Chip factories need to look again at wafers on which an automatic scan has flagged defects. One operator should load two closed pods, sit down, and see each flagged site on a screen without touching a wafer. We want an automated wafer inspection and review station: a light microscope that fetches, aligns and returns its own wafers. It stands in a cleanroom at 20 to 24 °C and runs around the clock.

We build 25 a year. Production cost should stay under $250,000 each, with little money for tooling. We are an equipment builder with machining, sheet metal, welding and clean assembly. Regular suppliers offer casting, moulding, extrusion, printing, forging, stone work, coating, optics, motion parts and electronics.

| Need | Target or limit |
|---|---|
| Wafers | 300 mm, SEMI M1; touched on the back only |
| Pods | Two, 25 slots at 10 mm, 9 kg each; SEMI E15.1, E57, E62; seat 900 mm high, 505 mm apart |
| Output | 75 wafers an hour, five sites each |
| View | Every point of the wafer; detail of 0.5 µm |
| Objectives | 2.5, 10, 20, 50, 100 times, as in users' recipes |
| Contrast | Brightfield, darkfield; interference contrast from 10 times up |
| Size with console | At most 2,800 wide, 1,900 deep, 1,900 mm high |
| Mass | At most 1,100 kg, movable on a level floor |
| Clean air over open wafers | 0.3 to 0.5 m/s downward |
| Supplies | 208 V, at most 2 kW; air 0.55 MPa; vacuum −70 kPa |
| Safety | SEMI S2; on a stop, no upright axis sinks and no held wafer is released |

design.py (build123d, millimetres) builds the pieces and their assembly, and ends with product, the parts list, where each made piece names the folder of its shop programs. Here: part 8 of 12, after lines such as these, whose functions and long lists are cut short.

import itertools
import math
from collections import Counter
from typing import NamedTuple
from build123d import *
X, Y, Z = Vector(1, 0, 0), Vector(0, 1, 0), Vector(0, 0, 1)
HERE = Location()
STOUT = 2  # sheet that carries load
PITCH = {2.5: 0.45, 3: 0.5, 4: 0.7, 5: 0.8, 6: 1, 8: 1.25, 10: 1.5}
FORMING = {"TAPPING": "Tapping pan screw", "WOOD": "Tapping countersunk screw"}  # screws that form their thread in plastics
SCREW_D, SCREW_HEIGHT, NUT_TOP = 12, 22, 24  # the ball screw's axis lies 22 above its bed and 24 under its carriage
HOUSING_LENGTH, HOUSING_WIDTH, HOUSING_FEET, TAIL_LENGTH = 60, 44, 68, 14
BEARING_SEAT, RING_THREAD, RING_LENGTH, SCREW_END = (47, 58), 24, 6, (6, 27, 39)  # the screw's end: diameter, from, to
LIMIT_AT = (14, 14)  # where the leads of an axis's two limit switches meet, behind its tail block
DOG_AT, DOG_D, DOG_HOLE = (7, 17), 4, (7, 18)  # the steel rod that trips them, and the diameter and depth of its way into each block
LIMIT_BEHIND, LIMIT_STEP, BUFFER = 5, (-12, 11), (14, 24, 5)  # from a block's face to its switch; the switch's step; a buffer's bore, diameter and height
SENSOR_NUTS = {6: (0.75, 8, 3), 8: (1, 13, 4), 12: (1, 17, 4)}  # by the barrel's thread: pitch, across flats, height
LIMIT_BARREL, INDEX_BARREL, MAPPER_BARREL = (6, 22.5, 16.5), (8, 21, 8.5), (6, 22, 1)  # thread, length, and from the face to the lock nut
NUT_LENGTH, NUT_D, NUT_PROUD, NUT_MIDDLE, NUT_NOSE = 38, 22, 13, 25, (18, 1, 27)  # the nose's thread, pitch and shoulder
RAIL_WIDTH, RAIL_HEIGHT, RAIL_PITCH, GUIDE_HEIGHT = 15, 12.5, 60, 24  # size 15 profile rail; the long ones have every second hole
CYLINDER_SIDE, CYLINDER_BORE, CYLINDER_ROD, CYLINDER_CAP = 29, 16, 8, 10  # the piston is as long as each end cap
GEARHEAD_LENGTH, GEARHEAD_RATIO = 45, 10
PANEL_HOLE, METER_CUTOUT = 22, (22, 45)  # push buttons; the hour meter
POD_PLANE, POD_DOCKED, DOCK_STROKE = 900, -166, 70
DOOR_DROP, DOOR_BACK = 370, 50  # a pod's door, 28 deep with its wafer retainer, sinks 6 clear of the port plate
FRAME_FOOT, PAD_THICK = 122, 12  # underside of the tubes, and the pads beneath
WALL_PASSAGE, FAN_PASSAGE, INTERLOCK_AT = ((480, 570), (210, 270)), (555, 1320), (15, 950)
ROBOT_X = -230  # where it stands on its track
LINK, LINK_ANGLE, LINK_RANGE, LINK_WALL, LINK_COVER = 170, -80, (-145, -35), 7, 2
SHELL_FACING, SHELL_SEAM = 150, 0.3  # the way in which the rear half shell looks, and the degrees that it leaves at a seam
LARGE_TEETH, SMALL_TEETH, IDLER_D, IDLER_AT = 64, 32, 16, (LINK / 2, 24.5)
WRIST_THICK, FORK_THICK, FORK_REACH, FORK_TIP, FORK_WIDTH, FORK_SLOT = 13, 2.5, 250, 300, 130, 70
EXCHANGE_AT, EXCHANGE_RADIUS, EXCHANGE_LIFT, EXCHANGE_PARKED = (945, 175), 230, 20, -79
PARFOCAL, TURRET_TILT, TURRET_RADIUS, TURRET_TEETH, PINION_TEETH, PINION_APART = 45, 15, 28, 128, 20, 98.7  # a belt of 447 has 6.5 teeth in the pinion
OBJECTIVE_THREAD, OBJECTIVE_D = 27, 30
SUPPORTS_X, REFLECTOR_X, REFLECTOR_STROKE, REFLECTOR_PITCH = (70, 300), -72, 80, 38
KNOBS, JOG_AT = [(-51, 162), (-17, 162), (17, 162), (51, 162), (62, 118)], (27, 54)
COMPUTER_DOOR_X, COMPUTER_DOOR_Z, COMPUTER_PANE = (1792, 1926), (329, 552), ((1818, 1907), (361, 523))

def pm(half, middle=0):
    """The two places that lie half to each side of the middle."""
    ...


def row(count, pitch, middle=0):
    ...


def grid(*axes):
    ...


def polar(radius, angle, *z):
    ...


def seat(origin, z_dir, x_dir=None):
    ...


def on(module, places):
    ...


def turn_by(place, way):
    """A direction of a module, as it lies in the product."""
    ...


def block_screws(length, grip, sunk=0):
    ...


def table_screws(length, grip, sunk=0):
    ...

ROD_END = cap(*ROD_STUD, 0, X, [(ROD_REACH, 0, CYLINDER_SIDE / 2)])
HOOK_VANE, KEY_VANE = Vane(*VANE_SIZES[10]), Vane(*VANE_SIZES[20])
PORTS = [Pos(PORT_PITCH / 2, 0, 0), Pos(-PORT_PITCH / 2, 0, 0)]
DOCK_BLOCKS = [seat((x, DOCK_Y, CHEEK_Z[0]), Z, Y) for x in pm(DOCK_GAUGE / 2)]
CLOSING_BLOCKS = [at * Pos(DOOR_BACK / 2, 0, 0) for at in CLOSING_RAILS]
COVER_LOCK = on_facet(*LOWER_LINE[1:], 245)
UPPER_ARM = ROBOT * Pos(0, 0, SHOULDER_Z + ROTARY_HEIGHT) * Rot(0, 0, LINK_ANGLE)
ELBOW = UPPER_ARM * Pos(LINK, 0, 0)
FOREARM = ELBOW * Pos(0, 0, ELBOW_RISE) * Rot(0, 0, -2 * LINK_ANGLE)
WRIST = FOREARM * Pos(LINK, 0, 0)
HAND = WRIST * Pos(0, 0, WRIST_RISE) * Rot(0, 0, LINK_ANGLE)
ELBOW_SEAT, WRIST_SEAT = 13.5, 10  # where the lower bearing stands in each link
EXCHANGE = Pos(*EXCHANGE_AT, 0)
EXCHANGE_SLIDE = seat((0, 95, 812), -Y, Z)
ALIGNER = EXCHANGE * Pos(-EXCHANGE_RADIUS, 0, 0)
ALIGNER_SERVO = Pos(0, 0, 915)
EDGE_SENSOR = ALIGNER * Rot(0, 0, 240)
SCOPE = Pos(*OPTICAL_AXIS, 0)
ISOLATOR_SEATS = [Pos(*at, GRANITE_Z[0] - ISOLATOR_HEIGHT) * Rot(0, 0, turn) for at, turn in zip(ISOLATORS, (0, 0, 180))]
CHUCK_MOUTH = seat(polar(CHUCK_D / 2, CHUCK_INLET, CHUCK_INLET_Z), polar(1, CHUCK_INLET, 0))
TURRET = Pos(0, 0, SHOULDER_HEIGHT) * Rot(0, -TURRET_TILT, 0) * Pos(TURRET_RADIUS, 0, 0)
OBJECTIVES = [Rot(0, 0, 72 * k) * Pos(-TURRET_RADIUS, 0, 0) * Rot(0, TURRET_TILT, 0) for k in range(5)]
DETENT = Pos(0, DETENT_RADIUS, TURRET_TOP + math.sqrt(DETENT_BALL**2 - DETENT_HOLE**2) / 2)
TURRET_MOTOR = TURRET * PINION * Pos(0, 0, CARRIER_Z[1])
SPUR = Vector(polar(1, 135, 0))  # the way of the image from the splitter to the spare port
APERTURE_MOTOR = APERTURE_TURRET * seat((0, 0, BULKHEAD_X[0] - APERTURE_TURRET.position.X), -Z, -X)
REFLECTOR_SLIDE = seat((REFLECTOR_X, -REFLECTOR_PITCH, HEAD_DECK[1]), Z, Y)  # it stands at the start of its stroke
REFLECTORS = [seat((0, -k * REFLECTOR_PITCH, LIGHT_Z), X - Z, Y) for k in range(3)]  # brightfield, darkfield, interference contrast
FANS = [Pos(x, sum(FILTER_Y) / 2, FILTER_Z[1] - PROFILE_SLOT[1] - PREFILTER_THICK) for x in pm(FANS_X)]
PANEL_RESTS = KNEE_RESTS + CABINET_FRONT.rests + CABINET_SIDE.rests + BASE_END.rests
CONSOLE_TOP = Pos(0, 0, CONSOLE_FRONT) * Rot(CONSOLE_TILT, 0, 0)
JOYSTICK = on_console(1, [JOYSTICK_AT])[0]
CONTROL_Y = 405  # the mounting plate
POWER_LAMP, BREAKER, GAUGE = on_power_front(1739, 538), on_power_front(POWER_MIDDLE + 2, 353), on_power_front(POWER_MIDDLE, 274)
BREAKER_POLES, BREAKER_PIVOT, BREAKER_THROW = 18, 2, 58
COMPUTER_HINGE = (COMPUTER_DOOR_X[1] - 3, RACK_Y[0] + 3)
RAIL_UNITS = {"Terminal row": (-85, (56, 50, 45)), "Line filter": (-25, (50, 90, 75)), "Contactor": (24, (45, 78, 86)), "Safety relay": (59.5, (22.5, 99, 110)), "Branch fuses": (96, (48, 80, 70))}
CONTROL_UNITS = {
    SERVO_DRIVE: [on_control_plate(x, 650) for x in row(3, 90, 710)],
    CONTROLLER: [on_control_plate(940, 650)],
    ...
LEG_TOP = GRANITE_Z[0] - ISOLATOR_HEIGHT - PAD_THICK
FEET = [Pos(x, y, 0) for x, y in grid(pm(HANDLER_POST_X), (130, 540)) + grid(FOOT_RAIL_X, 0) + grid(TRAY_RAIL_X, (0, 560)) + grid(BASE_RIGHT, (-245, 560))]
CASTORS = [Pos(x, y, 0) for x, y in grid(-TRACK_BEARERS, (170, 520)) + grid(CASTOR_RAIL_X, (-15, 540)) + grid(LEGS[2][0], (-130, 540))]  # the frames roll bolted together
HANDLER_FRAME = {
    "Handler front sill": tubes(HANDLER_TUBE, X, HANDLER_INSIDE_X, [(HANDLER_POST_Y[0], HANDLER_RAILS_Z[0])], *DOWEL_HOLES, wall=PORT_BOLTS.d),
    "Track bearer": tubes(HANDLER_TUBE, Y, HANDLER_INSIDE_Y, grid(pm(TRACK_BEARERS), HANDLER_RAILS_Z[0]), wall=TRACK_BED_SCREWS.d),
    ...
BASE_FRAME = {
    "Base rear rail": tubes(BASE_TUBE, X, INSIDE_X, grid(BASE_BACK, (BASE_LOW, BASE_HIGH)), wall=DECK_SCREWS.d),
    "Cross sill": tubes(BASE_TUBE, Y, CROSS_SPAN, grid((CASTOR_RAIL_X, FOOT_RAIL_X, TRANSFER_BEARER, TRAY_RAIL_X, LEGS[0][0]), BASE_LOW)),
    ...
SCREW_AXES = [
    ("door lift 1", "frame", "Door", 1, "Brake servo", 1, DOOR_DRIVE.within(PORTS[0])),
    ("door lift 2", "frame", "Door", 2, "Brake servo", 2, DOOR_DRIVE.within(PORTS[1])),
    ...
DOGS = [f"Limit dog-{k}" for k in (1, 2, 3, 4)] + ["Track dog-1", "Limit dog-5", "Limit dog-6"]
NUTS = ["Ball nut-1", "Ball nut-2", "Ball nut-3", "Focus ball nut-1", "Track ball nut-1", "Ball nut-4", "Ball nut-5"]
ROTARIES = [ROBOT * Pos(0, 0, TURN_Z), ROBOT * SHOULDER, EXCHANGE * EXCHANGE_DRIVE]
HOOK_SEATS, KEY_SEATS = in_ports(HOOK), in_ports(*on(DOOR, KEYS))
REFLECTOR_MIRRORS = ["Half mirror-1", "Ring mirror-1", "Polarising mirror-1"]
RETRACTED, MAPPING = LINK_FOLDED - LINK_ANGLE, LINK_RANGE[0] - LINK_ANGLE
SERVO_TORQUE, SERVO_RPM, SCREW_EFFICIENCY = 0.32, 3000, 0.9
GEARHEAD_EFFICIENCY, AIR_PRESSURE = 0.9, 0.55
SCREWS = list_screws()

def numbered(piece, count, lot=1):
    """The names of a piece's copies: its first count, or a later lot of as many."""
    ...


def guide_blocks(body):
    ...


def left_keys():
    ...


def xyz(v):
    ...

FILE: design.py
def thread(d, pitch, start, end, male=True, at=(0, 0)):
    return thread_along(Pos(*at, 0), d, pitch, start, end, male)


def thread_along(place, d, pitch, start, end, male=False):
    return {"male": male, "d": d, "pitch": pitch, "from": xyz((place * Pos(0, 0, start)).position), "to": xyz((place * Pos(0, 0, end)).position)}


def limit_thread(z):
    d = LIMIT_BARREL[0]
    return thread_along(seat((LIMIT_STEP[0], DOG_AT[1], z), X), d, SENSOR_NUTS[d][0], 0, LIMIT_BARREL[2] + 1)


def tapped(s):
    return [{"male": False, "d": s.d, "pitch": PITCH[s.d], "from": xyz(p), "to": xyz(p + way * s.depth)} for p, way in s.spots]


def made(folder, stuff, threads=None):
    return {"folder": folder, "material": stuff[0], "finish": stuff[1], **({"threads": threads} if threads else {})}


def unit(name, finish, grams, threads=None):
    return {"bought": name, "finish": finish, "grams": grams, **({"threads": threads} if threads else {})}


def bought_screw(s):
    return {"bought": f"{s.standard} {'' if s.standard in FORMING else 'M'}{s.d}x{s.length}", "finish": "stainless steel"}


def barrel_sensor(name, grams, barrel):
    d, length, _ = barrel
    return unit(f"{name}, with lock nut", "stainless steel", grams, [thread(d, SENSOR_NUTS[d][0], 0, length - 3)])


def objective(power, contrasts="brightfield, darkfield and interference contrast"):
    return unit(f"reflected-light objective {power} for {contrasts}, M27 x 0.75, parfocal 45", "chrome", 150, [thread(OBJECTIVE_THREAD, 0.75, 0, 4.5)])


def optic(name, finish, grams):
    return {**unit(name, finish, grams), "material": "glass"}


TABLE_THREADS, BLOCK_THREADS = tapped(table_screws(12, 6)), tapped(block_screws(16, 11))
ROD_THREAD = [thread_along(seat(*ROD_END.spots[0]), ROD_END.d, PITCH[ROD_END.d], 0, ROD_END.length, male=True)]
SCREW_THREAD = [thread(8, 1, SCREW_END[2], BEARING_SEAT[0] + 1)]
NUT_THREAD = [thread(*NUT_NOSE, NUT_LENGTH)]
BUTTON_THREAD, CONTACT_THREAD = [thread(PANEL_HOLE, 1, -STOUT, -14)], [thread(PANEL_HOLE, 1, -STOUT, -16, False)]

# ---- Order of assembly


def put(names, way=None, travel=None, **more):
    """One step. Its way in is a direction with a travel, or a list of moves from its place outward."""
    step = {"put": [names] if isinstance(names, str) else list(names), **more}
    if isinstance(way, list):
        step["path"] = [xyz(move) for move in way]
    elif way is not None:
        step.update({"from": xyz(way), "travel": travel})
    return [step]


def fasten(*held, by=()):
    """The screws of these copies: one step for each way and length; by lists the further moves to the outside."""
    steps = {}
    for name, copy, s, _, way in SCREWS:
        if copy in held:
            steps.setdefault((tuple(xyz(-way)), s.length + s.sunk + 1), []).append(name)
    return [step for (way, travel), names in steps.items() for step in put(names, [Vector(way) * travel, *by] if by else way, travel)]


def fit(names, way, travel=None, by=()):
    step = put(names, way, travel)
    return step + fasten(*step[0]["put"], by=by)


def built(name, steps, way, travel=None, *held, by=()):
    """A group that is built aside, put in, and screwed down by the screws of the held copies."""
    return [{"group": name, "steps": steps}] + put("@" + name, way, travel) + fasten(*held, by=by)


def rings(bearing, k):
    return [f"{bearing} inner-{k}", f"{bearing} outer-{k}"]


def drive_steps(k, way=None):
    joint, _, name, n, servo, m, drive = SCREW_AXES[k - 1]
    along, far = turn_by(drive.place, Z), drive.stroke + 100
    steps = put([f"{name} ball screw-{n}", NUTS[k - 1]]) + put(f"Nut block-{k}", along, far)
    steps += put(DOGS[k - 1], along, far + drive.dog_length)
    if drive.buffer:
        steps += put("Track buffer-1", -along, 60) + put("Track buffer-2", along, 40)
    steps += put(f"Drive housing-{k}", -along, 80) + put(rings("Thrust bearing", k), -along, 80) + put(f"Screw lock nut-{k}", -along, 80) + put(f"Bearing ring-{k}", -along, 80)
    steps += put(f"Coupling-{k}", -along, 60) + fit([f"{servo} case-{m}", f"{servo} shaft-{m}"], -along, 40)
    tail = put(f"Tail block-{k}") + put(rings("Ball bearing", k), -along, 30)
    steps += built(f"{joint} tail", tail, along, 30) + put(numbered("Limit sensor", 2, k), turn_by(drive.place, -X), 50)
    return built(f"{joint} drive", steps, way or turn_by(drive.place, Y), 200, f"Drive housing-{k}", f"Tail block-{k}")


def frame_steps(frame, feet, castors):
    steps, headers = [], []
    for name, lot in frame.items():
        for copy, place in zip(numbered(name, len(lot.places)), lot.places):
            (headers if place.position.Z > LEG_TOP else steps).extend(put(copy, Z, 1400) if steps else put(copy))
        if name == "Isolator leg":
            steps += put("Cabinet floor-1", Z, 800) + put("Cable tray-1", Z, 800) + put(numbered("Isolator pad", 3), Z, 500)
    steps += headers + put([f"Foot boss-{k}" for k in feet] + [f"Castor pad-{k}" for k in castors], -Z, 40)
    for k in castors:
        steps += put([f"Castor fork-{k}", f"Castor wheel-{k}"], -Z, 130)
    return steps + put([f"Foot-{k}" for k in feet], -Z, 130)


def port_steps(n):
    def own(piece, count=1):
        return numbered(piece, count, n)

    door = put(own("Port door"))
    for k in (2 * n - 1, 2 * n):
        key = put([f"Key actuator case-{k}", f"Key actuator shaft-{k}"]) + fit(f"Latch key-{k}", -Y, 40)
        door += built(f"key {k}", key, Y, 50, f"Key actuator case-{k}")
        door += built(f"cup {k}", put(f"Door pin-{k}") + put(f"Suction cup-{k}", Y, 20), -Y, 40)
    door += fit(own("Door cover"), Y, 20) + put(f"Grommet-{n + 2}", Y, 20) + put(own("Door arm"), Y, 20) + fasten(*own("Port door"))
    hook = put(own("Hook box")) + put(own("Pod hook"), Z, 50) + fit(own("Vane actuator case") + own("Vane actuator shaft"), -X, 70) + fasten(*own("Pod hook"))
    dock = put(own("Dock plate")) + built(f"hook {n}", hook, Z, 20, *own("Hook box")) + put(own("Pod pin", 3) + own("Seating sensor", 2) + own("Pod sensor"), Z, 80)
    top = put(own("Nose plate")) + fit(own("Pod guide"), Z, 20) + fit(own("Nose cover"), -Y, 100) + put(own("Shelf top"), Z, 80) + fasten(*own("Nose plate"))
    carriage = put(own("Door carriage")) + fit(own("Closing rail", 2), Z, 20) + put(guide_blocks(f"door close {n}"), Y, 80) + fit(own("Door cylinder") + own("Door cylinder rod"), Z, 40)
    steps = put(own("Port plate")) + fit(own("Door rail"), -Y, 30) + put(guide_blocks(f"door lift {n}"), -Z, 300) + fit(own("Port floor"), -Y, 30) + drive_steps(n) + fit(own("Guard switch"), -Y, 30)
    steps += fit(own("Port board"), -Y, 160) + put(own("Tube connector"), Y, 40) + fit(own("Protrusion sensor"), Y, 20) + put(own("Door spacer"), -Y, 130)
    steps += built(f"door carriage {n}", carriage, -Y, 220, *own("Door carriage")) + fit(own("Door foot"), [Y * 10, Z * 40, -Y * 260])
    steps += built(f"door {n}", door, Y, 80, *own("Door arm")) + fit(own("Shelf cheek", 2), -Y, 160) + fit(own("Shelf floor"), -Y, 400)
    steps += fit(own("Dock rail", 2), Z, 720) + put(guide_blocks(f"dock {n}"), -Y, 180) + fit(own("Dock cylinder") + own("Dock cylinder rod"), Z, 720)
    steps += fit(own("Dock pedestal"), [Y * 10, Z * 720])
    steps += built(f"shelf top {n}", top, Z, 730, *own("Shelf top")) + built(f"dock {n}", dock, Z, 600, *own("Dock plate"))
    for side, way, lot in (("Right", X, 2 * n - 1), ("Left", -X, 2 * n)):
        cheek = put(own(f"{side} lower cheek")) + put(numbered("Cover pin", 2, lot), [way * 14, Z * 700])
        steps += built(f"{side.lower()} cheek {n}", cheek, -Y, 480, *own(f"{side} lower cheek"), by=(-Z * 620,))
    steps = put(own("Port dowel", 2), -Y, 500) + built(f"port {n}", steps, -Y, 580, *own("Port plate"))
    steps += fit(own("Port face"), Z, 620) + fit(own("Port bezel"), [-Y * 20, Z * 620])
    return steps + put(own("Red port lamp") + own("Green port lamp") + own("Port display"), -Y, 480)


def cover_steps(n):
    out = turn_by(COVER_LOCK, Z)
    steps = put(f"Lower cover-{n}") + put(f"Cover lock-{n}", out, 60) + put(f"Cover lock nut-{n}", -out, 90) + put(f"Cover lock cam-{n}", -out, 90)
    return built(f"lower cover {n}", steps, [Z * 8, -Y * 1000])


def rotary(k):
    return [f"Rotary actuator case-{k}", f"Rotary actuator output-{k}"]


def robot_steps():
    body = put("Robot spine-1") + drive_steps(3) + fit(numbered("Lift rail", 2), X, 30) + put(guide_blocks("robot lift"), -Z, 260)
    body += fit("Lift carriage-1", X, 40) + fit("Bonding lug-3", X, 120) + fit("Band holder-1", X, 120) + fit("Band guide-1", Y, 60)
    body += put("Robot base-1", -Z, 20) + fasten("Robot spine-1")
    bed_screws, jacks = fasten("Track bed-1")
    steps = put("Track bed-1") + [jacks] + fit(numbered("Track rail", 2), Z, 30) + put(guide_blocks("track"), X, 520) + drive_steps(5)
    steps += fit("Track carriage-1", Z, 30) + built("robot body", body, Z, 30, "Robot base-1") + fit(rotary(1), Z, 400) + fit("Robot column-1", Z, 320)
    steps += fit("Robot top-1", Z, 80) + fit("Robot shell-1", polar(1, SHELL_FACING, 0), 300) + put("Grommet-1", Y, 20) + fit("Cable arm-1", Y, 20) + fit("Cable clamp-1", Z, 20)
    steps += built("shoulder", put(rotary(2)) + fit("Shoulder post-1", -Z, 120), Z, 100, rotary(2)[0])
    for k, (link, hub, pulley) in enumerate((("Upper arm", "Elbow", "Shoulder"), ("Forearm", "Wrist", "Elbow")), 1):
        trough = put(f"{link}-1") + put([f"{hub} post-1", f"Link bush-{k}"], Z, 50) + fit(f"Bonding lug-{k}", Z, 50) + (put("Wrist bush-1", Z, 20) if hub == "Wrist" else [])
        wheel = put(f"{pulley} pulley-1") + put(f"Line funnel-{k}", Z, 20)
        steps += built(link.lower(), trough, Z, 60, f"{link}-1") + built(f"{pulley.lower()} pulley", wheel, Z, 80, f"{pulley} pulley-1", by=(turn_by((UPPER_ARM, FOREARM)[k - 1], X * (30, 15)[k - 1]), Z * 60))
        bearings = put(f"{hub} hub-1") + put(rings("Arm bearing", 2 * k - 1), -Z, 20) + put(rings("Arm bearing", 2 * k), Z, 20)
        steps += built(f"{hub.lower()} hub", bearings, Z, 80) + put([f"Idler stud-{k}", f"Idler roller-{k}"], Z, 60) + put(f"Arm belt-{k}", in_place="wound") + fit(f"{link} cover-1", Z, 60)
    wrist = put("Wrist block-1") + put("Mapping sensor-1", turn_by(HAND, -X), 30)
    wrist_cap = put("Wrist cap-1") + put(["Fork nipple-1", "Port seal-1"], -Z, 20)
    fork = put("Fork-1") + put("Fork strip-1", -Z, 10) + put(numbered("Wafer pad", 4), Z, 20)
    steps += put("Wrist lock nut-1", Z, 20) + built("wrist block", wrist, Z, 20, "Wrist block-1") + built("fork", fork, Z, 20) + built("wrist cap", wrist_cap, Z, 20, "Wrist cap-1")
    steps += fit("Robot shell-2", polar(1, SHELL_FACING + 180, 0), 620)
    return built("robot", steps, Z, 1300) + put(bed_screws["put"], Z, 26) + fit("Cable clamp-2", Z, 1300)


def transfer_steps():
    aligner = put("Prealigner housing-1") + put(numbered("Union seal", 2), Z, 20) + fit(["Geared servo case-1", "Geared servo shaft-1"], -Z, 100) + fit("Turntable-1", Z, 40) + put("Hose nipple-3", Y, 40)
    lift = put("Exchange hanger-1") + fit(["Exchange slide body-1", "Exchange slide table-1"], -Y, 20) + fit("Exchange bracket-1", -Y, 20)
    sensor = put("Sensor post-1") + fit(["Edge line sensor-1", "Edge light-1"], turn_by(EDGE_SENSOR, Y), 160)
    steps = put("Transfer bed-1") + built("prealigner", aligner, Z, 80, "Prealigner housing-1") + built("exchange lift", lift, -Z, 80, "Exchange hanger-1")
    steps += built("edge sensor", sensor, Z, 120, "Sensor post-1") + fit(rotary(3), Z, 220)
    hub = put("Exchange hub-1") + put(["Hose nipple-1", "Hose nipple-2"], -Z, 70) + put(["Port seal-2", "Port seal-3"], Z, 10)
    arm = put("Exchange arm-1") + put(numbered("Exchange strip", 2), -Z, 10) + put(numbered("Wafer cup", 8), Z, 10)
    steps += built("exchange hub", hub, Z, 150, "Exchange hub-1") + built("exchange arm", arm, Z, 100, "Exchange arm-1")
    return built("transfer", steps, Z, 700, "Transfer bed-1")


def stage_steps():
    def with_races(plate, race, ways, first=1):
        return put(plate) + [step for k, way in enumerate(ways, first) for step in put(f"{race}-{k}", way, 20)]

    steps = fit(numbered("Focus rail", 2), -X, 620) + put(guide_blocks("focus"), [Z * 160, -X * 620]) + drive_steps(4, [-X * 80, -Y * 300])
    steps += fit("Knee-1", -X, 600, by=(Z * 150, -Y * 300)) + fit("Read head-2", -X, 80) + fit("Y drive beam-1", Y, 400)
    steps += drive_steps(6, [Y * 500])
    steps += built("stage base", with_races("Stage base-1", "Y fixed race", (X, -X)), -Y, 400, "Stage base-1")
    steps += built("right strip", with_races("Y strip-1", "Moving race", [-X]), Y, 400, "Y strip-1")
    steps += built("left strip", with_races("Y strip-2", "Moving race", [X], 2) + fasten("Moving race-2") + put("Scale tape-2", -Z, 10), Y, 400)
    saddle = with_races("Saddle-1", "X fixed race", (Y, -Y)) + fit("X drive shelf-1", -Z, 20) + fit("Cable clamp-4", -Z, 20) + fit("Read head-1", Z, 30) + drive_steps(7)
    table = put("Stage table-1")
    for k, way in ((1, -Y), (2, Y)):
        table += built(f"table strip {k}", with_races(f"X strip-{k}", "Moving race", [way], k + 2) + fasten(f"Moving race-{k + 2}"), -Z, 30, f"X strip-{k}")
    driver, driver_screws, nut_screws = fit("X driver-1", Y, 20)
    table += [*put("Scale tape-1", Y, 10), driver, driver_screws, *fit("Tube post-1", Z, 20)]
    steps += built("saddle", saddle, Y, 420, "Saddle-1") + built("table", table, -X, 420)
    steps += built("chuck", put("Chuck-1") + put("Chuck strip-1", -Z, 10) + put(numbered("Chuck pad", 3), Z, 20) + put("Hose nipple-4", turn_by(CHUCK_MOUTH, Z), 70), -X, 420)
    return steps + fasten("Chuck-1", by=(Z * 25, Y * 400)) + [nut_screws]


def microscope_steps():
    def mirror_steps(k, way):
        return built(f"mirror {k}", put(f"Mirror holder-{k}") + put(f"Mirror-{k}", -way, 30), way, 40, f"Mirror holder-{k}")

    up = turn_by(TURRET, Z)
    turret = put("Turret-1") + put(rings("Ball bearing", 8), -up, 60) + put("Turret spindle-1", -up, 70) + put("Turret spacer-1", up, 60)
    turret += put(rings("Ball bearing", 9), up, 60)
    nose = put("Turret carrier-1") + fit(["Turret motor case-1", "Turret motor shaft-1"], up, 110) + fit("Turret pinion-1", -up, 90, by=(Y * 80,))
    nose += built("turret", turret, -up, 90, "Turret spindle-1") + put("Turret belt-1", in_place="wound") + put(["Detent body-1", "Detent ball-1", "Index sensor-1"], up, 110)
    nose += fit("Belt case-1", -up, 90)
    for name, at in zip(("Objective 10x", "Objective 20x", "Objective 50x", "Objective 100x", "Survey objective"), OBJECTIVES):
        nose += put(f"{name}-1", turn_by(TURRET * at, -Z), 130)
    changer, arm = put("Reflector carrier-1") + put(REFLECTOR_MIRRORS, turn_by(REFLECTORS[0], Z), 30), put("Prism arm-1") + fit("Nomarski prism-1", -Z, 20)
    steps = put("Stand-1") + fit(["Reflector slide body-1", "Reflector slide table-1"], Z, 140) + built("reflectors", changer, Z, 140, "Reflector carrier-1")
    steps += built("prism", arm, [-Z * 130, -Y * 260], None, "Prism arm-1") + built("nosepiece", nose, [-Z * 120, -Y * 260], None, "Turret carrier-1")
    bulkhead = put("Rear bulkhead-1") + fit(["Turret motor case-2", "Turret motor shaft-2"], -X, 40) + put("Index sensor-2", -X, 40)
    steps += fit(numbered("Optics support", 2), Z, 140) + built("bulkhead", bulkhead, X, 100, "Rear bulkhead-1")
    for k, behind in enumerate((put("Field stop-1", X, 300), fit("Aperture turret-1", X, 30)), 1):
        light = put(f"Illuminator tube-{k}") + put(f"Relay lens-{k}", -X, 20)
        steps += built(f"illuminator {k}", light, X, 560, f"Illuminator tube-{k}", by=(Z * 100,)) + behind
    house = put("Fibre collimator-1") + mirror_steps(3, X) + put("Collector lens-1", -X, 20)
    steps += built("collimator", house, X, 20, "Fibre collimator-1", by=(Z * 140,))
    beam = put("Beam tube-1") + mirror_steps(1, -X) + mirror_steps(2, X) + mirror_steps(4, SPUR) + put(["Relay lens-3", "Half mirror-2"], -Z, 50)
    driver = put("Driver box-1") + fit("Driver board-1", -X, 70) + put("Console grommet-3", -Y, 20)
    steps += built("beam", beam, Z, 80, "Beam tube-1") + built("driver", driver, X, 80, "Driver box-1")
    steps += put("Column cover-1", -Y, 100) + put("Clamp knob-1", -Y, 100) + fit("Earth lug-3", Y, 20)
    bolts = fasten("Stand-1")[0]["put"]  # the rear two go down through the knee
    steps = built("microscope", steps + stage_steps(), Z, 820) + put(bolts[2:], [Z * 275, -Y * 700])
    steps += put(bolts[1], [Z * 72, -X * 160, -Y * 200, Z * 200, -Y * 500]) + put(bolts[0], [Z * 72, -X * 160, Z * 200, -Y * 500])
    return steps + built("knee cover", put("Knee cover-1") + fit("Cable clamp-3", Z, 20), [Z, -Y * 800], None, "Knee cover-1")


def microscope_cover_steps():
    steps = fit("Rear cover-1", Z, 600) + put("Side plug-1", -Y, 700)
    for k, (cover, way) in enumerate((("Near side cover-1", -Y), ("Far side cover-1", Y)), 1):
        steps += built(f"side cover {k}", put(cover) + put(f"Edge trim-{k}", -Z, 90), [way * 2, Z * 740], None, cover)
    steps += fit("Head cap-1", Z, 640) + put("Light guide end-1", Y, 500)
    link = put("Link box-1") + put(["Supply inlet-1", "Data connector-1", "Power lamp-2"], -Y, 40)
    steps += fit(["Turret hatch-1", "Side port ring-1"], -Y, 600) + put("Spare port plug-2", -Y, 600) + built("link box", link, -Y, 600, "Link box-1")
    steps += put("Spare port plate-1", Z, 450) + put("Spare port plug-1", Z, 450) + built("camera tube", put("Camera tube-1") + put("Tube lens-1", -Z, 20), Z, 460)
    return steps + put("Camera-1", Z, 400)


def filter_steps():
    def ring(level, long_profile):
        """Four profiles and four corners, knocked together."""
        def side(i):
            return put(f"Filter side profile-{2 * level + i}") + put(f"Filter corner-{4 * level + i}", -Y, 60) + put(f"Filter corner-{4 * level + i + 2}", Y, 60)

        return side(1) + put(numbered(long_profile, 2), X, 60) + built(f"filter side {level + 1}", side(2), X, 60)

    roof = put("Filter roof-1") + put(numbered("Fan collar", 2), -Z, 20)
    for k in (1, 2):
        roof += fit([f"Fan case-{k}", f"Fan wheel-{k}"], -Z, 140)
    top = ring(1, "Filter top profile")
    top[4:4] = built("fans", roof, X, 1040)
    right = put("Filter right panel-1") + fit("Fan socket-1", X, 20)
    box = ring(0, "Filter foot profile") + put(numbered("Filter upright", 4), Z, 60) + put(["Filter front panel-1", "Filter rear panel-1", "Filter left panel-1"], Z, 260)
    box += built("socket panel", right, Z, 260) + built("filter top", top, Z, 180)
    steps = fit(numbered("Filter cleat", 2), Z, 120) + put("Filter seat-1", Z, 120) + put("Filter gasket-1", Z, 120) + fit("Fine filter-1", Z, 120)
    return steps + built("filter housing", box, Z, 120, *numbered("Filter foot profile", 2)) + put(numbered("Prefilter", 2), Z, 40)


def electric_steps():
    front = put("Power front-1") + put(numbered("Power trim", 2) + ["Power lamp-1"], -Y, 30) + fit(["Breaker-1", "Breaker toggle-1"], Y, 40)
    front += put(["Stop button-2", "Stop disc-1"], -Y, 60) + put(["Off button-1", "On button-1", "Hour meter-1"], -Y, 80)
    front += put(numbered("Contact block", 4)[1:], Y, 90)
    units = numbered("Servo drive", 3) + ["Motion controller-1", "Power supply-1", "Valve island-1", "Filter regulator-1", "Guard relay-1"]
    steps = built("controls", put("Control plate-1") + fit(units, Y, 20), [Y * 10, -X * 620], None, "Control plate-1", by=(Y * 150, X * 60, Y * 200)) + fit("Lamp source-1", [Z * 5, Y * 400])
    rail = put("Terminal rail-1") + [step for name in RAIL_UNITS for step in put(f"{name}-1", Z, 300)]
    chassis = put("Power chassis-1") + put(numbered("Chassis grommet", 2), Y, 20) + built("terminal rail", rail, X, 140, "Terminal rail-1", by=(-Y * 8, X * 100))
    steps += put(["Mains gland-1", *numbered("Bulkhead union", 2)], [-Z * 90, -Y * 500]) + fit("Earth lug-2", Z, 720)
    steps += built("power chassis", chassis, -Y, 360, "Power chassis-1") + built("power front", front, -Y, 120, "Power front-1")
    return steps + fit(["Computer-1", "Computer door-1", "Computer pane-1"], -Y, 420)

def console_steps():
    up = turn_by(CONSOLE_TOP, Z)
    parts = [
        [left_keys() + numbered("Console knob", len(KNOBS)) + ["Jog dial-1"]],
        [["Speed key-1", "Keypad-1"], ["Joystick case-1", "Joystick lever-1"], ["Trackball bezel-1", "Trackball-1"]],
    ]
    steps = put(numbered("Bracket spacer", 4), -Y, 160) + fit(["Right tray bracket-1", "Left tray bracket-1"], -Y, 160) + fit("Tray-1", Z, 1000)
    for k, (name, lots) in enumerate(zip(("Button", "Joystick"), parts), 1):
        board = put(f"{name} board-1") + [step for lot in lots for step in put(lot, up, 90)]
        desk = put(f"{name} console-1") + put(f"Console grommet-{k}", Y, 20) + built(f"{name.lower()} board", board, -up, 130, f"{name} board-1")
        desk += put(f"Console plate-{k}", -Z, 20) + fasten(f"{name} console-1") + fit(f"Arm rest-{k}", Z, 120)
        steps += built(f"{name.lower()} console", desk, Z, 960, f"Console plate-{k}")
    steps += put(["Service plug-1", *numbered("Round plug", 2)], -Y, 700)
    return steps + put("Keyboard-1", Z, 960) + put("Mouse-1", Z, 960) + put(["Monitor-1", "Screen-1"], Z, 640)


def assembly_order():
    steps = frame_steps(HANDLER_FRAME, range(1, 5), range(1, 3)) + built("floor", put("Handler floor-1") + put("Band trough-1", Z, 20), Z, 1300) + robot_steps()
    steps += fit("Grid shelf-1", X, 600) + put(numbered("Panel interlock", 2), [-Y * 70, Z * 500]) + fit("Earth lug-1", -Y, 20)
    steps += fit("Handler right wall-1", X, 40) + put(["Wall grommet-1", "Grommet-2"], X, 20)
    granite = put("Granite plate-1") + put(numbered("Granite insert", 4), Z, 40)
    base = frame_steps(BASE_FRAME, range(5, len(FEET) + 1), range(3, 7)) + electric_steps()
    base += fit(numbered("Isolator", 3), [Z * 100, Y * 20, Z * 320]) + built("granite", granite, Z, 340, "Granite plate-1")
    base += put(numbered("Short panel interlock", 2), [-Y * 60, Z * 240])
    deck = put("Deck-1") + put(["Stop button-1", "Deck stop plate-1", "Stop guard-1"], Z, 30) + put("Contact block-1", -Z, 30) + put("Grommet-5", Z, 20)
    deck[1:1] = put("Stage well-1", -Z, 20) + put(["Grommet-8", "Grommet-9"], Z, 200)
    steps += built("base", base, X, 60, "Base left post-1", by=(-Y * 40, Z * 800))
    steps += built("knee panel", put("Knee panel-1") + put("Grommet-7", -Z, 620), [-Y * 60, -Z * 720], None, "Knee panel-1") + built("deck", deck, [Z * 200, X * 10, Z * 450], None, "Deck-1")
    steps += fit("Hood back-1", [Z * 3, Y * 320]) + microscope_steps() + transfer_steps()
    steps += port_steps(1) + port_steps(2) + cover_steps(1) + cover_steps(2) + filter_steps() + microscope_cover_steps()
    steps += fit("Hood front-1", [Z * 60, -Y * 600], by=(-Y * 70, Z * 850)) + fit(numbered("Hood rail", 2), Z, 660)
    steps += built("lid bearer", put("Lid bearer-1") + fit("Guard switch-3", -Y, 20), [-Y * 60, Z * 660], None, "Lid bearer-1") + fit("Lid bearer-2", [Y * 60, Z * 660])
    steps += fit("Rear lid-1", [Z * 10, Y * 1000]) + fit("Ledge-1", [X * 40, Z * 660]) + fit("Roof beam-1", Z, 660) + fit("Monitor plate-1", [Z * 30, X * 10, Z * 320]) + put("Grommet-6", Z, 640)
    steps += fit("Bow post-1", Z, 860) + put("Bow-1", Z, 600) + fit("Apron-1", -Y, 160) + fit("Cabinet front panel-1", -Y, 160)
    steps += fit("Cabinet side panel-1", -Y, 400) + fit("Base end panel-1", X, 60) + fit("Handler left wall-1", -X, 40)
    steps += fit(numbered("Panel rest", len(PANEL_RESTS)), -Z, 130) + put(["Bracket spacer-5", "Bracket spacer-6"], -Z, 720) + fit("Apron bar-1", -Z, 720)
    steps += fit(numbered("Handler rear panel", 2) + numbered("Base rear panel", 2), Y, 40) + console_steps()
    return steps + built("front lid", put("Front lid-1") + fit("Lid target-1", -Z, 10), [-Y * 21, X * 150, Z * 50.5, X * 60, Z * 600], None, "Front lid-1")


# ---- Joins, axes and drives


def frame_welds(frame, pads):
    """A fillet weld wherever a tube ends on another, and round each pad."""
    rooms = {}
    for name, (size, _, length, places, _) in frame.items():
        for copy, place in zip(numbered(name, len(places)), places):
            ends = (place * Pos(-size / 2, -size / 2, 0)).position, (place * Pos(size / 2, size / 2, length)).position
            rooms[copy] = [sorted(span) for span in zip(*ends)]
    rooms.update({copy: [pm(15, at.position.X), pm(15, at.position.Y), (z, z)] for copy, at, z in pads})
    shared = {pair: sorted(min(a[1], b[1]) - max(a[0], b[0]) for a, b in zip(*map(rooms.get, pair))) for pair in itertools.combinations(rooms, 2)}
    return [[*pair, "weld"] for pair, (gap, width, _) in shared.items() if abs(gap) < 0.01 and width > 20]


def pads_under(feet, castors):
    return [(f"Foot boss-{k}", FEET[k - 1], FRAME_FOOT) for k in feet] + [(f"Castor pad-{k}", CASTORS[k - 1], FRAME_FOOT) for k in castors]


def each(names, other, how):
    return [[name, other, how] for name in names]


def list_joins():
    joins = frame_welds(HANDLER_FRAME, pads_under(range(1, 5), range(1, 3)))
    legs = [(name, at, LEG_TOP) for name, at in zip(numbered("Isolator pad", 3), on(SCOPE, ISOLATOR_SEATS))]
    joins += frame_welds(BASE_FRAME, pads_under(range(5, len(FEET) + 1), range(3, 7)) + legs) + each(["Cabinet front rail-1", "Base rear rail-1"], "Cabinet floor-1", "weld")
    joins += each(["Cross sill-4", "Cabinet rail-3"], "Cable tray-1", "weld")
    for k, (_, _, name, n, servo, m, _) in enumerate(SCREW_AXES, 1):
        screw = f"{name} ball screw-{n}"
        joins += each([screw, f"{servo} shaft-{m}"], f"Coupling-{k}", "clamp") + each([f"Thrust bearing inner-{k}", f"Ball bearing inner-{k}"], screw, "press")
        joins += [[f"Thrust bearing outer-{k}", f"Drive housing-{k}", "press"], [f"Ball bearing outer-{k}", f"Tail block-{k}", "press"]]
    for n in (1, 2):
        joins += each([f"Red port lamp-{n}", f"Green port lamp-{n}", f"Port display-{n}"], f"Port face-{n}", "glue")
        joins += each(numbered("Cover pin", 2, 2 * n - 1), f"Right lower cheek-{n}", "press") + each(numbered("Cover pin", 2, 2 * n), f"Left lower cheek-{n}", "press")
        joins += [[f"Lower cover-{n}", f"Port floor-{n}", "rests"], [f"Grommet-{n + 2}", f"Door cover-{n}", "snap"]]
        joins += each(numbered("Port dowel", 2, n), "Handler front sill-1", "press") + [[f"Prefilter-{n}", f"Fan case-{n}", "rests"]]
        joint = ("Elbow", "Wrist")[n - 1]
        joins += each(numbered("Arm bearing inner", 2, n), f"{joint} post-1", "press") + each(numbered("Arm bearing outer", 2, n), f"{joint} hub-1", "press")
        joins += [[f"Console grommet-{n}", ("Button console-1", "Joystick console-1")[n - 1], "snap"]]
    joins += [["Moving race-3", "X strip-1", "glue"], ["Moving race-1", "Y strip-1", "glue"]]
    joins += [["Track buffer-1", "Drive housing-5", "glue"], ["Track buffer-2", "Tail block-5", "glue"]]
    joins += [["Fork strip-1", "Fork-1", "glue"], ["Chuck strip-1", "Chuck-1", "glue"], *each(numbered("Exchange strip", 2), "Exchange arm-1", "glue")]
    joins += [["Grommet-1", "Robot shell-1", "snap"], *each(["Grommet-2", "Wall grommet-1"], "Handler right wall-1", "snap")]
    joins += [["Elbow post-1", "Upper arm-1", "glue"], ["Wrist post-1", "Forearm-1", "glue"], ["Link bush-1", "Upper arm-1", "snap"], ["Link bush-2", "Forearm-1", "snap"]]
    joins += [["Line funnel-1", "Shoulder pulley-1", "press"], ["Line funnel-2", "Elbow pulley-1", "press"], ["Wrist bush-1", "Wrist post-1", "press"], ["Band trough-1", "Handler floor-1", "weld"]]
    joins += each(numbered("Wafer pad", 4), "Fork-1", "glue") + each(numbered("Wafer cup", 8), "Exchange arm-1", "glue")
    joins += each(numbered("Y fixed race", 2), "Stage base-1", "glue") + each(numbered("X fixed race", 2), "Saddle-1", "glue") + each(numbered("Chuck pad", 3), "Chuck-1", "glue")
    joins += each(["Ball bearing inner-8", "Ball bearing inner-9"], "Turret spindle-1", "press") + each(["Ball bearing outer-8", "Ball bearing outer-9"], "Turret-1", "press")
    joins += [["Scale tape-1", "X strip-1", "glue"], ["Scale tape-2", "Y strip-2", "glue"], ["Tube lens-1", "Camera tube-1", "glue"], ["Relay lens-3", "Beam tube-1", "glue"]]
    joins += [[f"Relay lens-{k}", f"Illuminator tube-{k}", "glue"] for k in (1, 2)] + [[f"Mirror-{k}", f"Mirror holder-{k}", "glue"] for k in (1, 2, 3, 4)]
    joins += [[f"{name}-1", "Terminal rail-1", "clamp"] for name in RAIL_UNITS]
    joins += [["Grommet-5", "Deck-1", "snap"], ["Grommet-6", "Monitor plate-1", "snap"], *each(numbered("Chassis grommet", 2), "Power chassis-1", "snap")]
    joins += [["Stage well-1", "Deck-1", "weld"], *each(["Grommet-8", "Grommet-9"], "Stage well-1", "snap"), ["Grommet-7", "Knee panel-1", "snap"]]
    joins += [["Spare port plate-1", "Head cap-1", "glue"], *each(numbered("Granite insert", 4), "Granite plate-1", "glue")]
    joins += [["Half mirror-2", "Beam tube-1", "glue"], ["Collector lens-1", "Fibre collimator-1", "glue"], ["Console grommet-3", "Driver box-1", "snap"]]
    joins += [["Spare port plug-1", "Head cap-1", "snap"], ["Spare port plug-2", "Side port ring-1", "snap"], ["Side plug-1", "Rear cover-1", "snap"]]
    joins += each(["Supply inlet-1", "Data connector-1"], "Link box-1", "snap") + [["Power lamp-2", "Link box-1", "glue"], ["Hour meter-1", "Power front-1", "snap"]]
    joins += [["Edge trim-1", "Near side cover-1", "glue"], ["Edge trim-2", "Far side cover-1", "glue"]]
    joins += each(REFLECTOR_MIRRORS, "Reflector carrier-1", "glue") + each(numbered("Power trim", 2) + ["Power lamp-1"], "Power front-1", "glue")
    joins += each(numbered("Handler header", 2) + numbered("Handler side header", 2), "Filter seat-1", "glue")  # bedded in sealant all round
    for k, j, i in grid((0, 1), (0, 1), (0, 1)):  # the corners' pegs hold by their ribs, which aren't drawn
        profiles = [f"Filter {('foot', 'top')[k]} profile-{j + 1}", f"Filter side profile-{2 * k + i + 1}", f"Filter upright-{2 * j + i + 1}"]
        joins += each(profiles, f"Filter corner-{4 * k + 2 * j + i + 1}", "press")
    joins += each(left_keys() + numbered("Console knob", len(KNOBS)) + ["Jog dial-1"], "Button board-1", "solder")
    joins += each(["Speed key-1", "Keypad-1", "Joystick case-1", "Trackball bezel-1"], "Joystick board-1", "solder")
    return joins + each(["Keyboard-1", "Mouse-1"], "Tray-1", "rests") + [["Monitor-1", "Monitor plate-1", "rests"], ["Stop guard-1", "Deck stop plate-1", "glue"]]


def list_motion():
    """Joints, stops, couples and drives. Each joint bears the name of the body that it moves."""
    joints, stops, couples, drives = [], [], [], []

    def joint(name, kind, base, place, axis, span=None, **more):
        joints.append({"name": name, "type": kind, "on": base, "moves": name, "at": xyz(place.position), "axis": xyz(turn_by(place, axis)), **({"range": list(span)} if span else {}), **more})

    def drive(name, by, rated, peak, speed, brake=False):
        drives.append({"joint": name, "by": by, "rated": rated, "peak": peak, "speed": speed, "brake": brake})

    def slide_table(name, piece, place, span, force, speed, brake=False):
        pair = [f"{piece} slide body-1", f"{piece} slide table-1"]
        joint(name, "slide", "frame", place * Pos(0, 0, 21), X, span)
        stops.extend({"joint": name, "at": end, "between": pair} for end in span)
        drive(name, pair, force, force, speed, brake)

    def air_axis(name, base, piece, n, runner, span, speed, **more):
        pair = [f"{piece} cylinder-{n}", f"{piece} cylinder rod-{n}"]
        pull, push = [round(AIR_PRESSURE * math.pi / 4 * (CYLINDER_BORE**2 - rod**2), -1) for rod in (CYLINDER_ROD, 0)]
        joint(name, "slide", base, runner * Pos(0, 0, RAIL_HEIGHT / 2), X, span, **more)
        stops.extend({"joint": name, "at": end, "between": pair} for end in span)
        drive(name, pair, pull, push, speed)

    def vane(name, base, piece, k, places, size):
        joint(name, "hinge", base, places[k - 1], Z, (0, 90))
        drive(name, [f"{piece} actuator case-{k}", f"{piece} actuator shaft-{k}"], size.torque, size.torque, 180)

    def screw_axis(k):
        name, base, piece, n, servo, m, d = SCREW_AXES[k - 1]
        span, nut = (d.buffer - d.stands, d.stroke - d.stands - d.buffer), NUTS[k - 1]
        ends = numbered("Track buffer", 2) if d.buffer else (f"Drive housing-{k}", f"Tail block-{k}")
        joint(name, "slide", base, d.nut, Z, span)
        joint(f"{name} screw", "hinge", base, d.thrust_bearing, Z)
        stops.extend({"joint": name, "at": end, "between": [runner, stop]} for end, runner, stop in zip(span, (nut, f"Nut block-{k}"), ends))
        couples.append({"follows": f"{name} screw", "drive": name, "ratio": -360 / d.lead, "between": [f"{piece} ball screw-{n}", nut], "unit": True})
        thrust = round(SERVO_TORQUE * math.tau * 1000 / d.lead * SCREW_EFFICIENCY, -1)
        drive(name, [f"{servo} case-{m}", f"{servo} shaft-{m}"], thrust, 3 * thrust, 20 if name == "focus" else d.lead * SERVO_RPM / 60, servo == "Brake servo")

    for n in (1, 2):
        air_axis(f"dock {n}", "frame", "Dock", n, PORTS[n - 1] * DOCK_BLOCKS[0], (0, DOCK_STROKE), 70)
        vane(f"hook {n}", f"dock {n}", "Vane", n, HOOK_SEATS, HOOK_VANE)
        joint(f"cover lock {n}", "hinge", "frame", PORTS[n - 1] * COVER_LOCK, Z, (0, 90), holds_by=[f"Cover lock-{n}", f"Cover lock cam-{n}"])
        screw_axis(n)
        air_axis(f"door close {n}", f"door lift {n}", "Door", n, PORTS[n - 1] * CLOSING_BLOCKS[0], (-DOOR_BACK, 0), 60, after={f"door lift {n}": DOOR_DROP})
        for k in (2 * n - 1, 2 * n):
            vane(f"key {k}", f"door close {n}", "Key", k, KEY_SEATS, KEY_VANE)
    for k in (5, 3, 4, 6, 7):
        screw_axis(k)
    slide_table("exchange lift", "Exchange", EXCHANGE * EXCHANGE_SLIDE, (0, EXCHANGE_LIFT), 110, 40, brake=True)
    joint("robot turn", "hinge", "robot lift", ROTARIES[0], Z, (-240, 90), after={"reach": RETRACTED, "track": -ROBOT_X})
    joint("reach", "hinge", "robot turn", ROTARIES[1], Z, (MAPPING, LINK_RANGE[1] - LINK_ANGLE), after={"track": -ROBOT_X})
    joint("exchange turn", "hinge", "exchange lift", ROTARIES[2], Z, pm(180, -EXCHANGE_PARKED), after={"exchange lift": EXCHANGE_LIFT})
    for k, name in enumerate(("robot turn", "reach", "exchange turn"), 1):
        drive(name, rotary(k), 7, 28, 180)
    joint("elbow", "hinge", "reach", ELBOW * Pos(0, 0, ELBOW_SEAT), Z)
    joint("wrist", "hinge", "elbow", WRIST * Pos(0, 0, WRIST_SEAT), Z)
    # Each belt runs round a pulley that is fast to the link before, so each link turns back against the last and the fork runs straight
    couples.append({"follows": "elbow", "drive": "reach", "between": ["Elbow hub-1", "Shoulder pulley-1"], "belt": "Arm belt-1", "ratio": -LARGE_TEETH / SMALL_TEETH})
    couples.append({"follows": "wrist", "drive": "elbow", "between": ["Wrist hub-1", "Elbow pulley-1"], "belt": "Arm belt-2", "ratio": -SMALL_TEETH / LARGE_TEETH})
    joint("prealigner", "hinge", "frame", ALIGNER * ALIGNER_SERVO, Z)
    geared = round(SERVO_TORQUE * GEARHEAD_RATIO * GEARHEAD_EFFICIENCY, 2)
    drive("prealigner", ["Geared servo case-1", "Geared servo shaft-1"], geared, 2 * geared, 720)
    joint("turret", "hinge", "frame", SCOPE * TURRET, Z)
    joint("turret pinion", "hinge", "frame", SCOPE * TURRET_MOTOR, Z)
    couples.append({"follows": "turret pinion", "drive": "turret", "between": ["Turret pinion-1", "Turret-1"], "belt": "Turret belt-1", "ratio": TURRET_TEETH / PINION_TEETH})
    drive("turret", ["Turret motor case-1", "Turret motor shaft-1"], 0.6, 1.2, 150)
    joint("detent", "slide", "frame", SCOPE * TURRET * DETENT, Z, (0, 1.25))
    followers = [{"joint": "detent", "between": ["Detent ball-1", "Turret-1"], "toward": -1}]
    slide_table("reflector", "Reflector", SCOPE * REFLECTOR_SLIDE, (0, REFLECTOR_STROKE), 30, 100)
    joint("aperture", "hinge", "frame", SCOPE * APERTURE_MOTOR, -Z)
    drive("aperture", ["Turret motor case-2", "Turret motor shaft-2"], 0.1, 0.2, 600)
    for k, fan in enumerate(FANS, 1):
        joint(f"fan {k}", "hinge", "frame", fan * Pos(0, 0, -70), Z)
        drive(f"fan {k}", [f"Fan case-{k}", f"Fan wheel-{k}"], 0.35, 0.5, 10800)
    joint("computer door", "hinge", "frame", Pos(*COMPUTER_HINGE, COMPUTER_DOOR_Z[0]), Z, (0, 95), holds_by="hand")
    joint("breaker", "hinge", "frame", BREAKER * Pos(0, 0, BREAKER_PIVOT), Y, (0, BREAKER_THROW), holds_by=["Breaker-1", "Breaker toggle-1"])
    joint("joystick", "ball", "frame", JOYSTICK, Z, (-20, 20), holds_by=["Joystick case-1", "Joystick lever-1"])
    return {"joints": joints, "stops": stops, "couples": couples, "followers": followers, "drives": drives}


def reach_to(distance):
    """The value of the reach joint that brings the wafer's middle so far from the robot's axis."""
    return round(-math.degrees(math.acos((distance - FORK_REACH) / (2 * LINK))) - LINK_ANGLE, 1)


def cable(d, finish, *through):
    """Each place is (point, direction), or (point, direction, body) where it isn't on the frame."""
    return {"d": d, "finish": finish, "through": [[(*body, "frame")[0], xyz(p), xyz(way)] for p, way, *body in through]}


# ---- Cables and tubes
SERVO_CABLE, SIGNAL_CABLE, MAINS_CABLE, EARTH_WIRE = "#e07820 plastic", "grey plastic", "black rubber", "#9cb82a plastic"
AIR_TUBE, VACUUM_TUBE = "white plastic", "#1ea7e0 plastic"
RISER_Y = 590  # where the lines climb behind the control plate's units


def via(place, *points, body="frame"):
    """Corners of a route, given in a module's coordinates."""
    return [((place * Pos(p)).position, body) for p in points]


def routed(d, finish, corners, bend=10):
    """A line that runs straight between its corners, and rounds each as widely as its legs allow, up to bend diameters."""
    legs = [b - a for (a, _), (b, _) in itertools.pairwise(corners)]
    room = [leg.length / (1 if k in (0, len(legs) - 1) else 2) for k, leg in enumerate(legs)]
    through = [(corners[0][0], legs[0].normalized(), corners[0][1])]
    for k, (p, body) in enumerate(corners[1:-1]):
        back = min(bend * d, room[k], room[k + 1])
        through += [(p + way * (side * back), way, body) for side, way in ((-1, legs[k].normalized()), (1, legs[k + 1].normalized()))]
    through.append((corners[-1][0], legs[-1].normalized(), corners[-1][1]))
    return cable(d, finish, through[0], *[b for a, b in itertools.pairwise(through) if (b[0] - a[0]).length > 0.01])


def terminal(size, number, across, tier):
    """A point on one of the three terminal rows (-1, 0, 1) of a unit on the control plate."""
    return (CONTROL_UNITS[size][number - 1] * Pos(-across, tier * size[1] / 3.5, size[2] + 8)).position


def lane(column, tier):
    """The y and z of one of 7 x 3 places in the passage through the handler's right wall."""
    return row(7, 11, sum(WALL_PASSAGE[0]) / 2)[column], row(3, 16, sum(WALL_PASSAGE[1]) / 2)[tier]


def through_wall(x, column, tier, end):
    """From x inside the handler through the passage, and up to a terminal."""
    y, z = lane(column, tier)
    if end.Z < 330:
        return via(HERE, (x, y, z), (570, y, z), (end.X, y + 25, end.Z), end)
    return via(HERE, (x, y, z), (end.X, y, z), (end.X, y, z + 70), (end.X, RISER_Y + 8 * tier, z + 130), (end.X, RISER_Y + 8 * tier, end.Z), end)


def over_plate(x, z, end):
    """From under the deck over the control plate, and down to a terminal."""
    return via(HERE, (x, CONTROL_Y - 45, z), (end.X, RISER_Y + 30, z), (end.X, RISER_Y + 30, end.Z), end)


def limit_lines():
    """The lead of the switch at the motor runs along the bed, under the nut, and joins that of the tail's switch."""
    lines, side, low = [], -HOUSING_WIDTH / 2 - 3.5, 2 - SCREW_HEIGHT
    for _, body, *_, d in SCREW_AXES:
        first, second = [via(at, (0, 0, LIMIT_BARREL[1]), (0, 0, LIMIT_BARREL[1] + 7.5), body=body) for at in d.limits]
        bed = via(d.place, (side, -4, HOUSING_LENGTH + 4), (-14, low, HOUSING_LENGTH + 4), body=body)
        bed += via(d.tail, (-14, low, -20), (side, low, -4), (side, 0, -4), (side, 10, TAIL_LENGTH + 3.5), body=body)
        behind = via(d.leads, (LIMIT_STEP[0] - LIMIT_AT[0] - 8, 0, 0), (0, 0, 0), body=body)
        lines += [routed(2.5, SIGNAL_CABLE, way + behind, 3) for way in (first + bed, second)]
    return lines
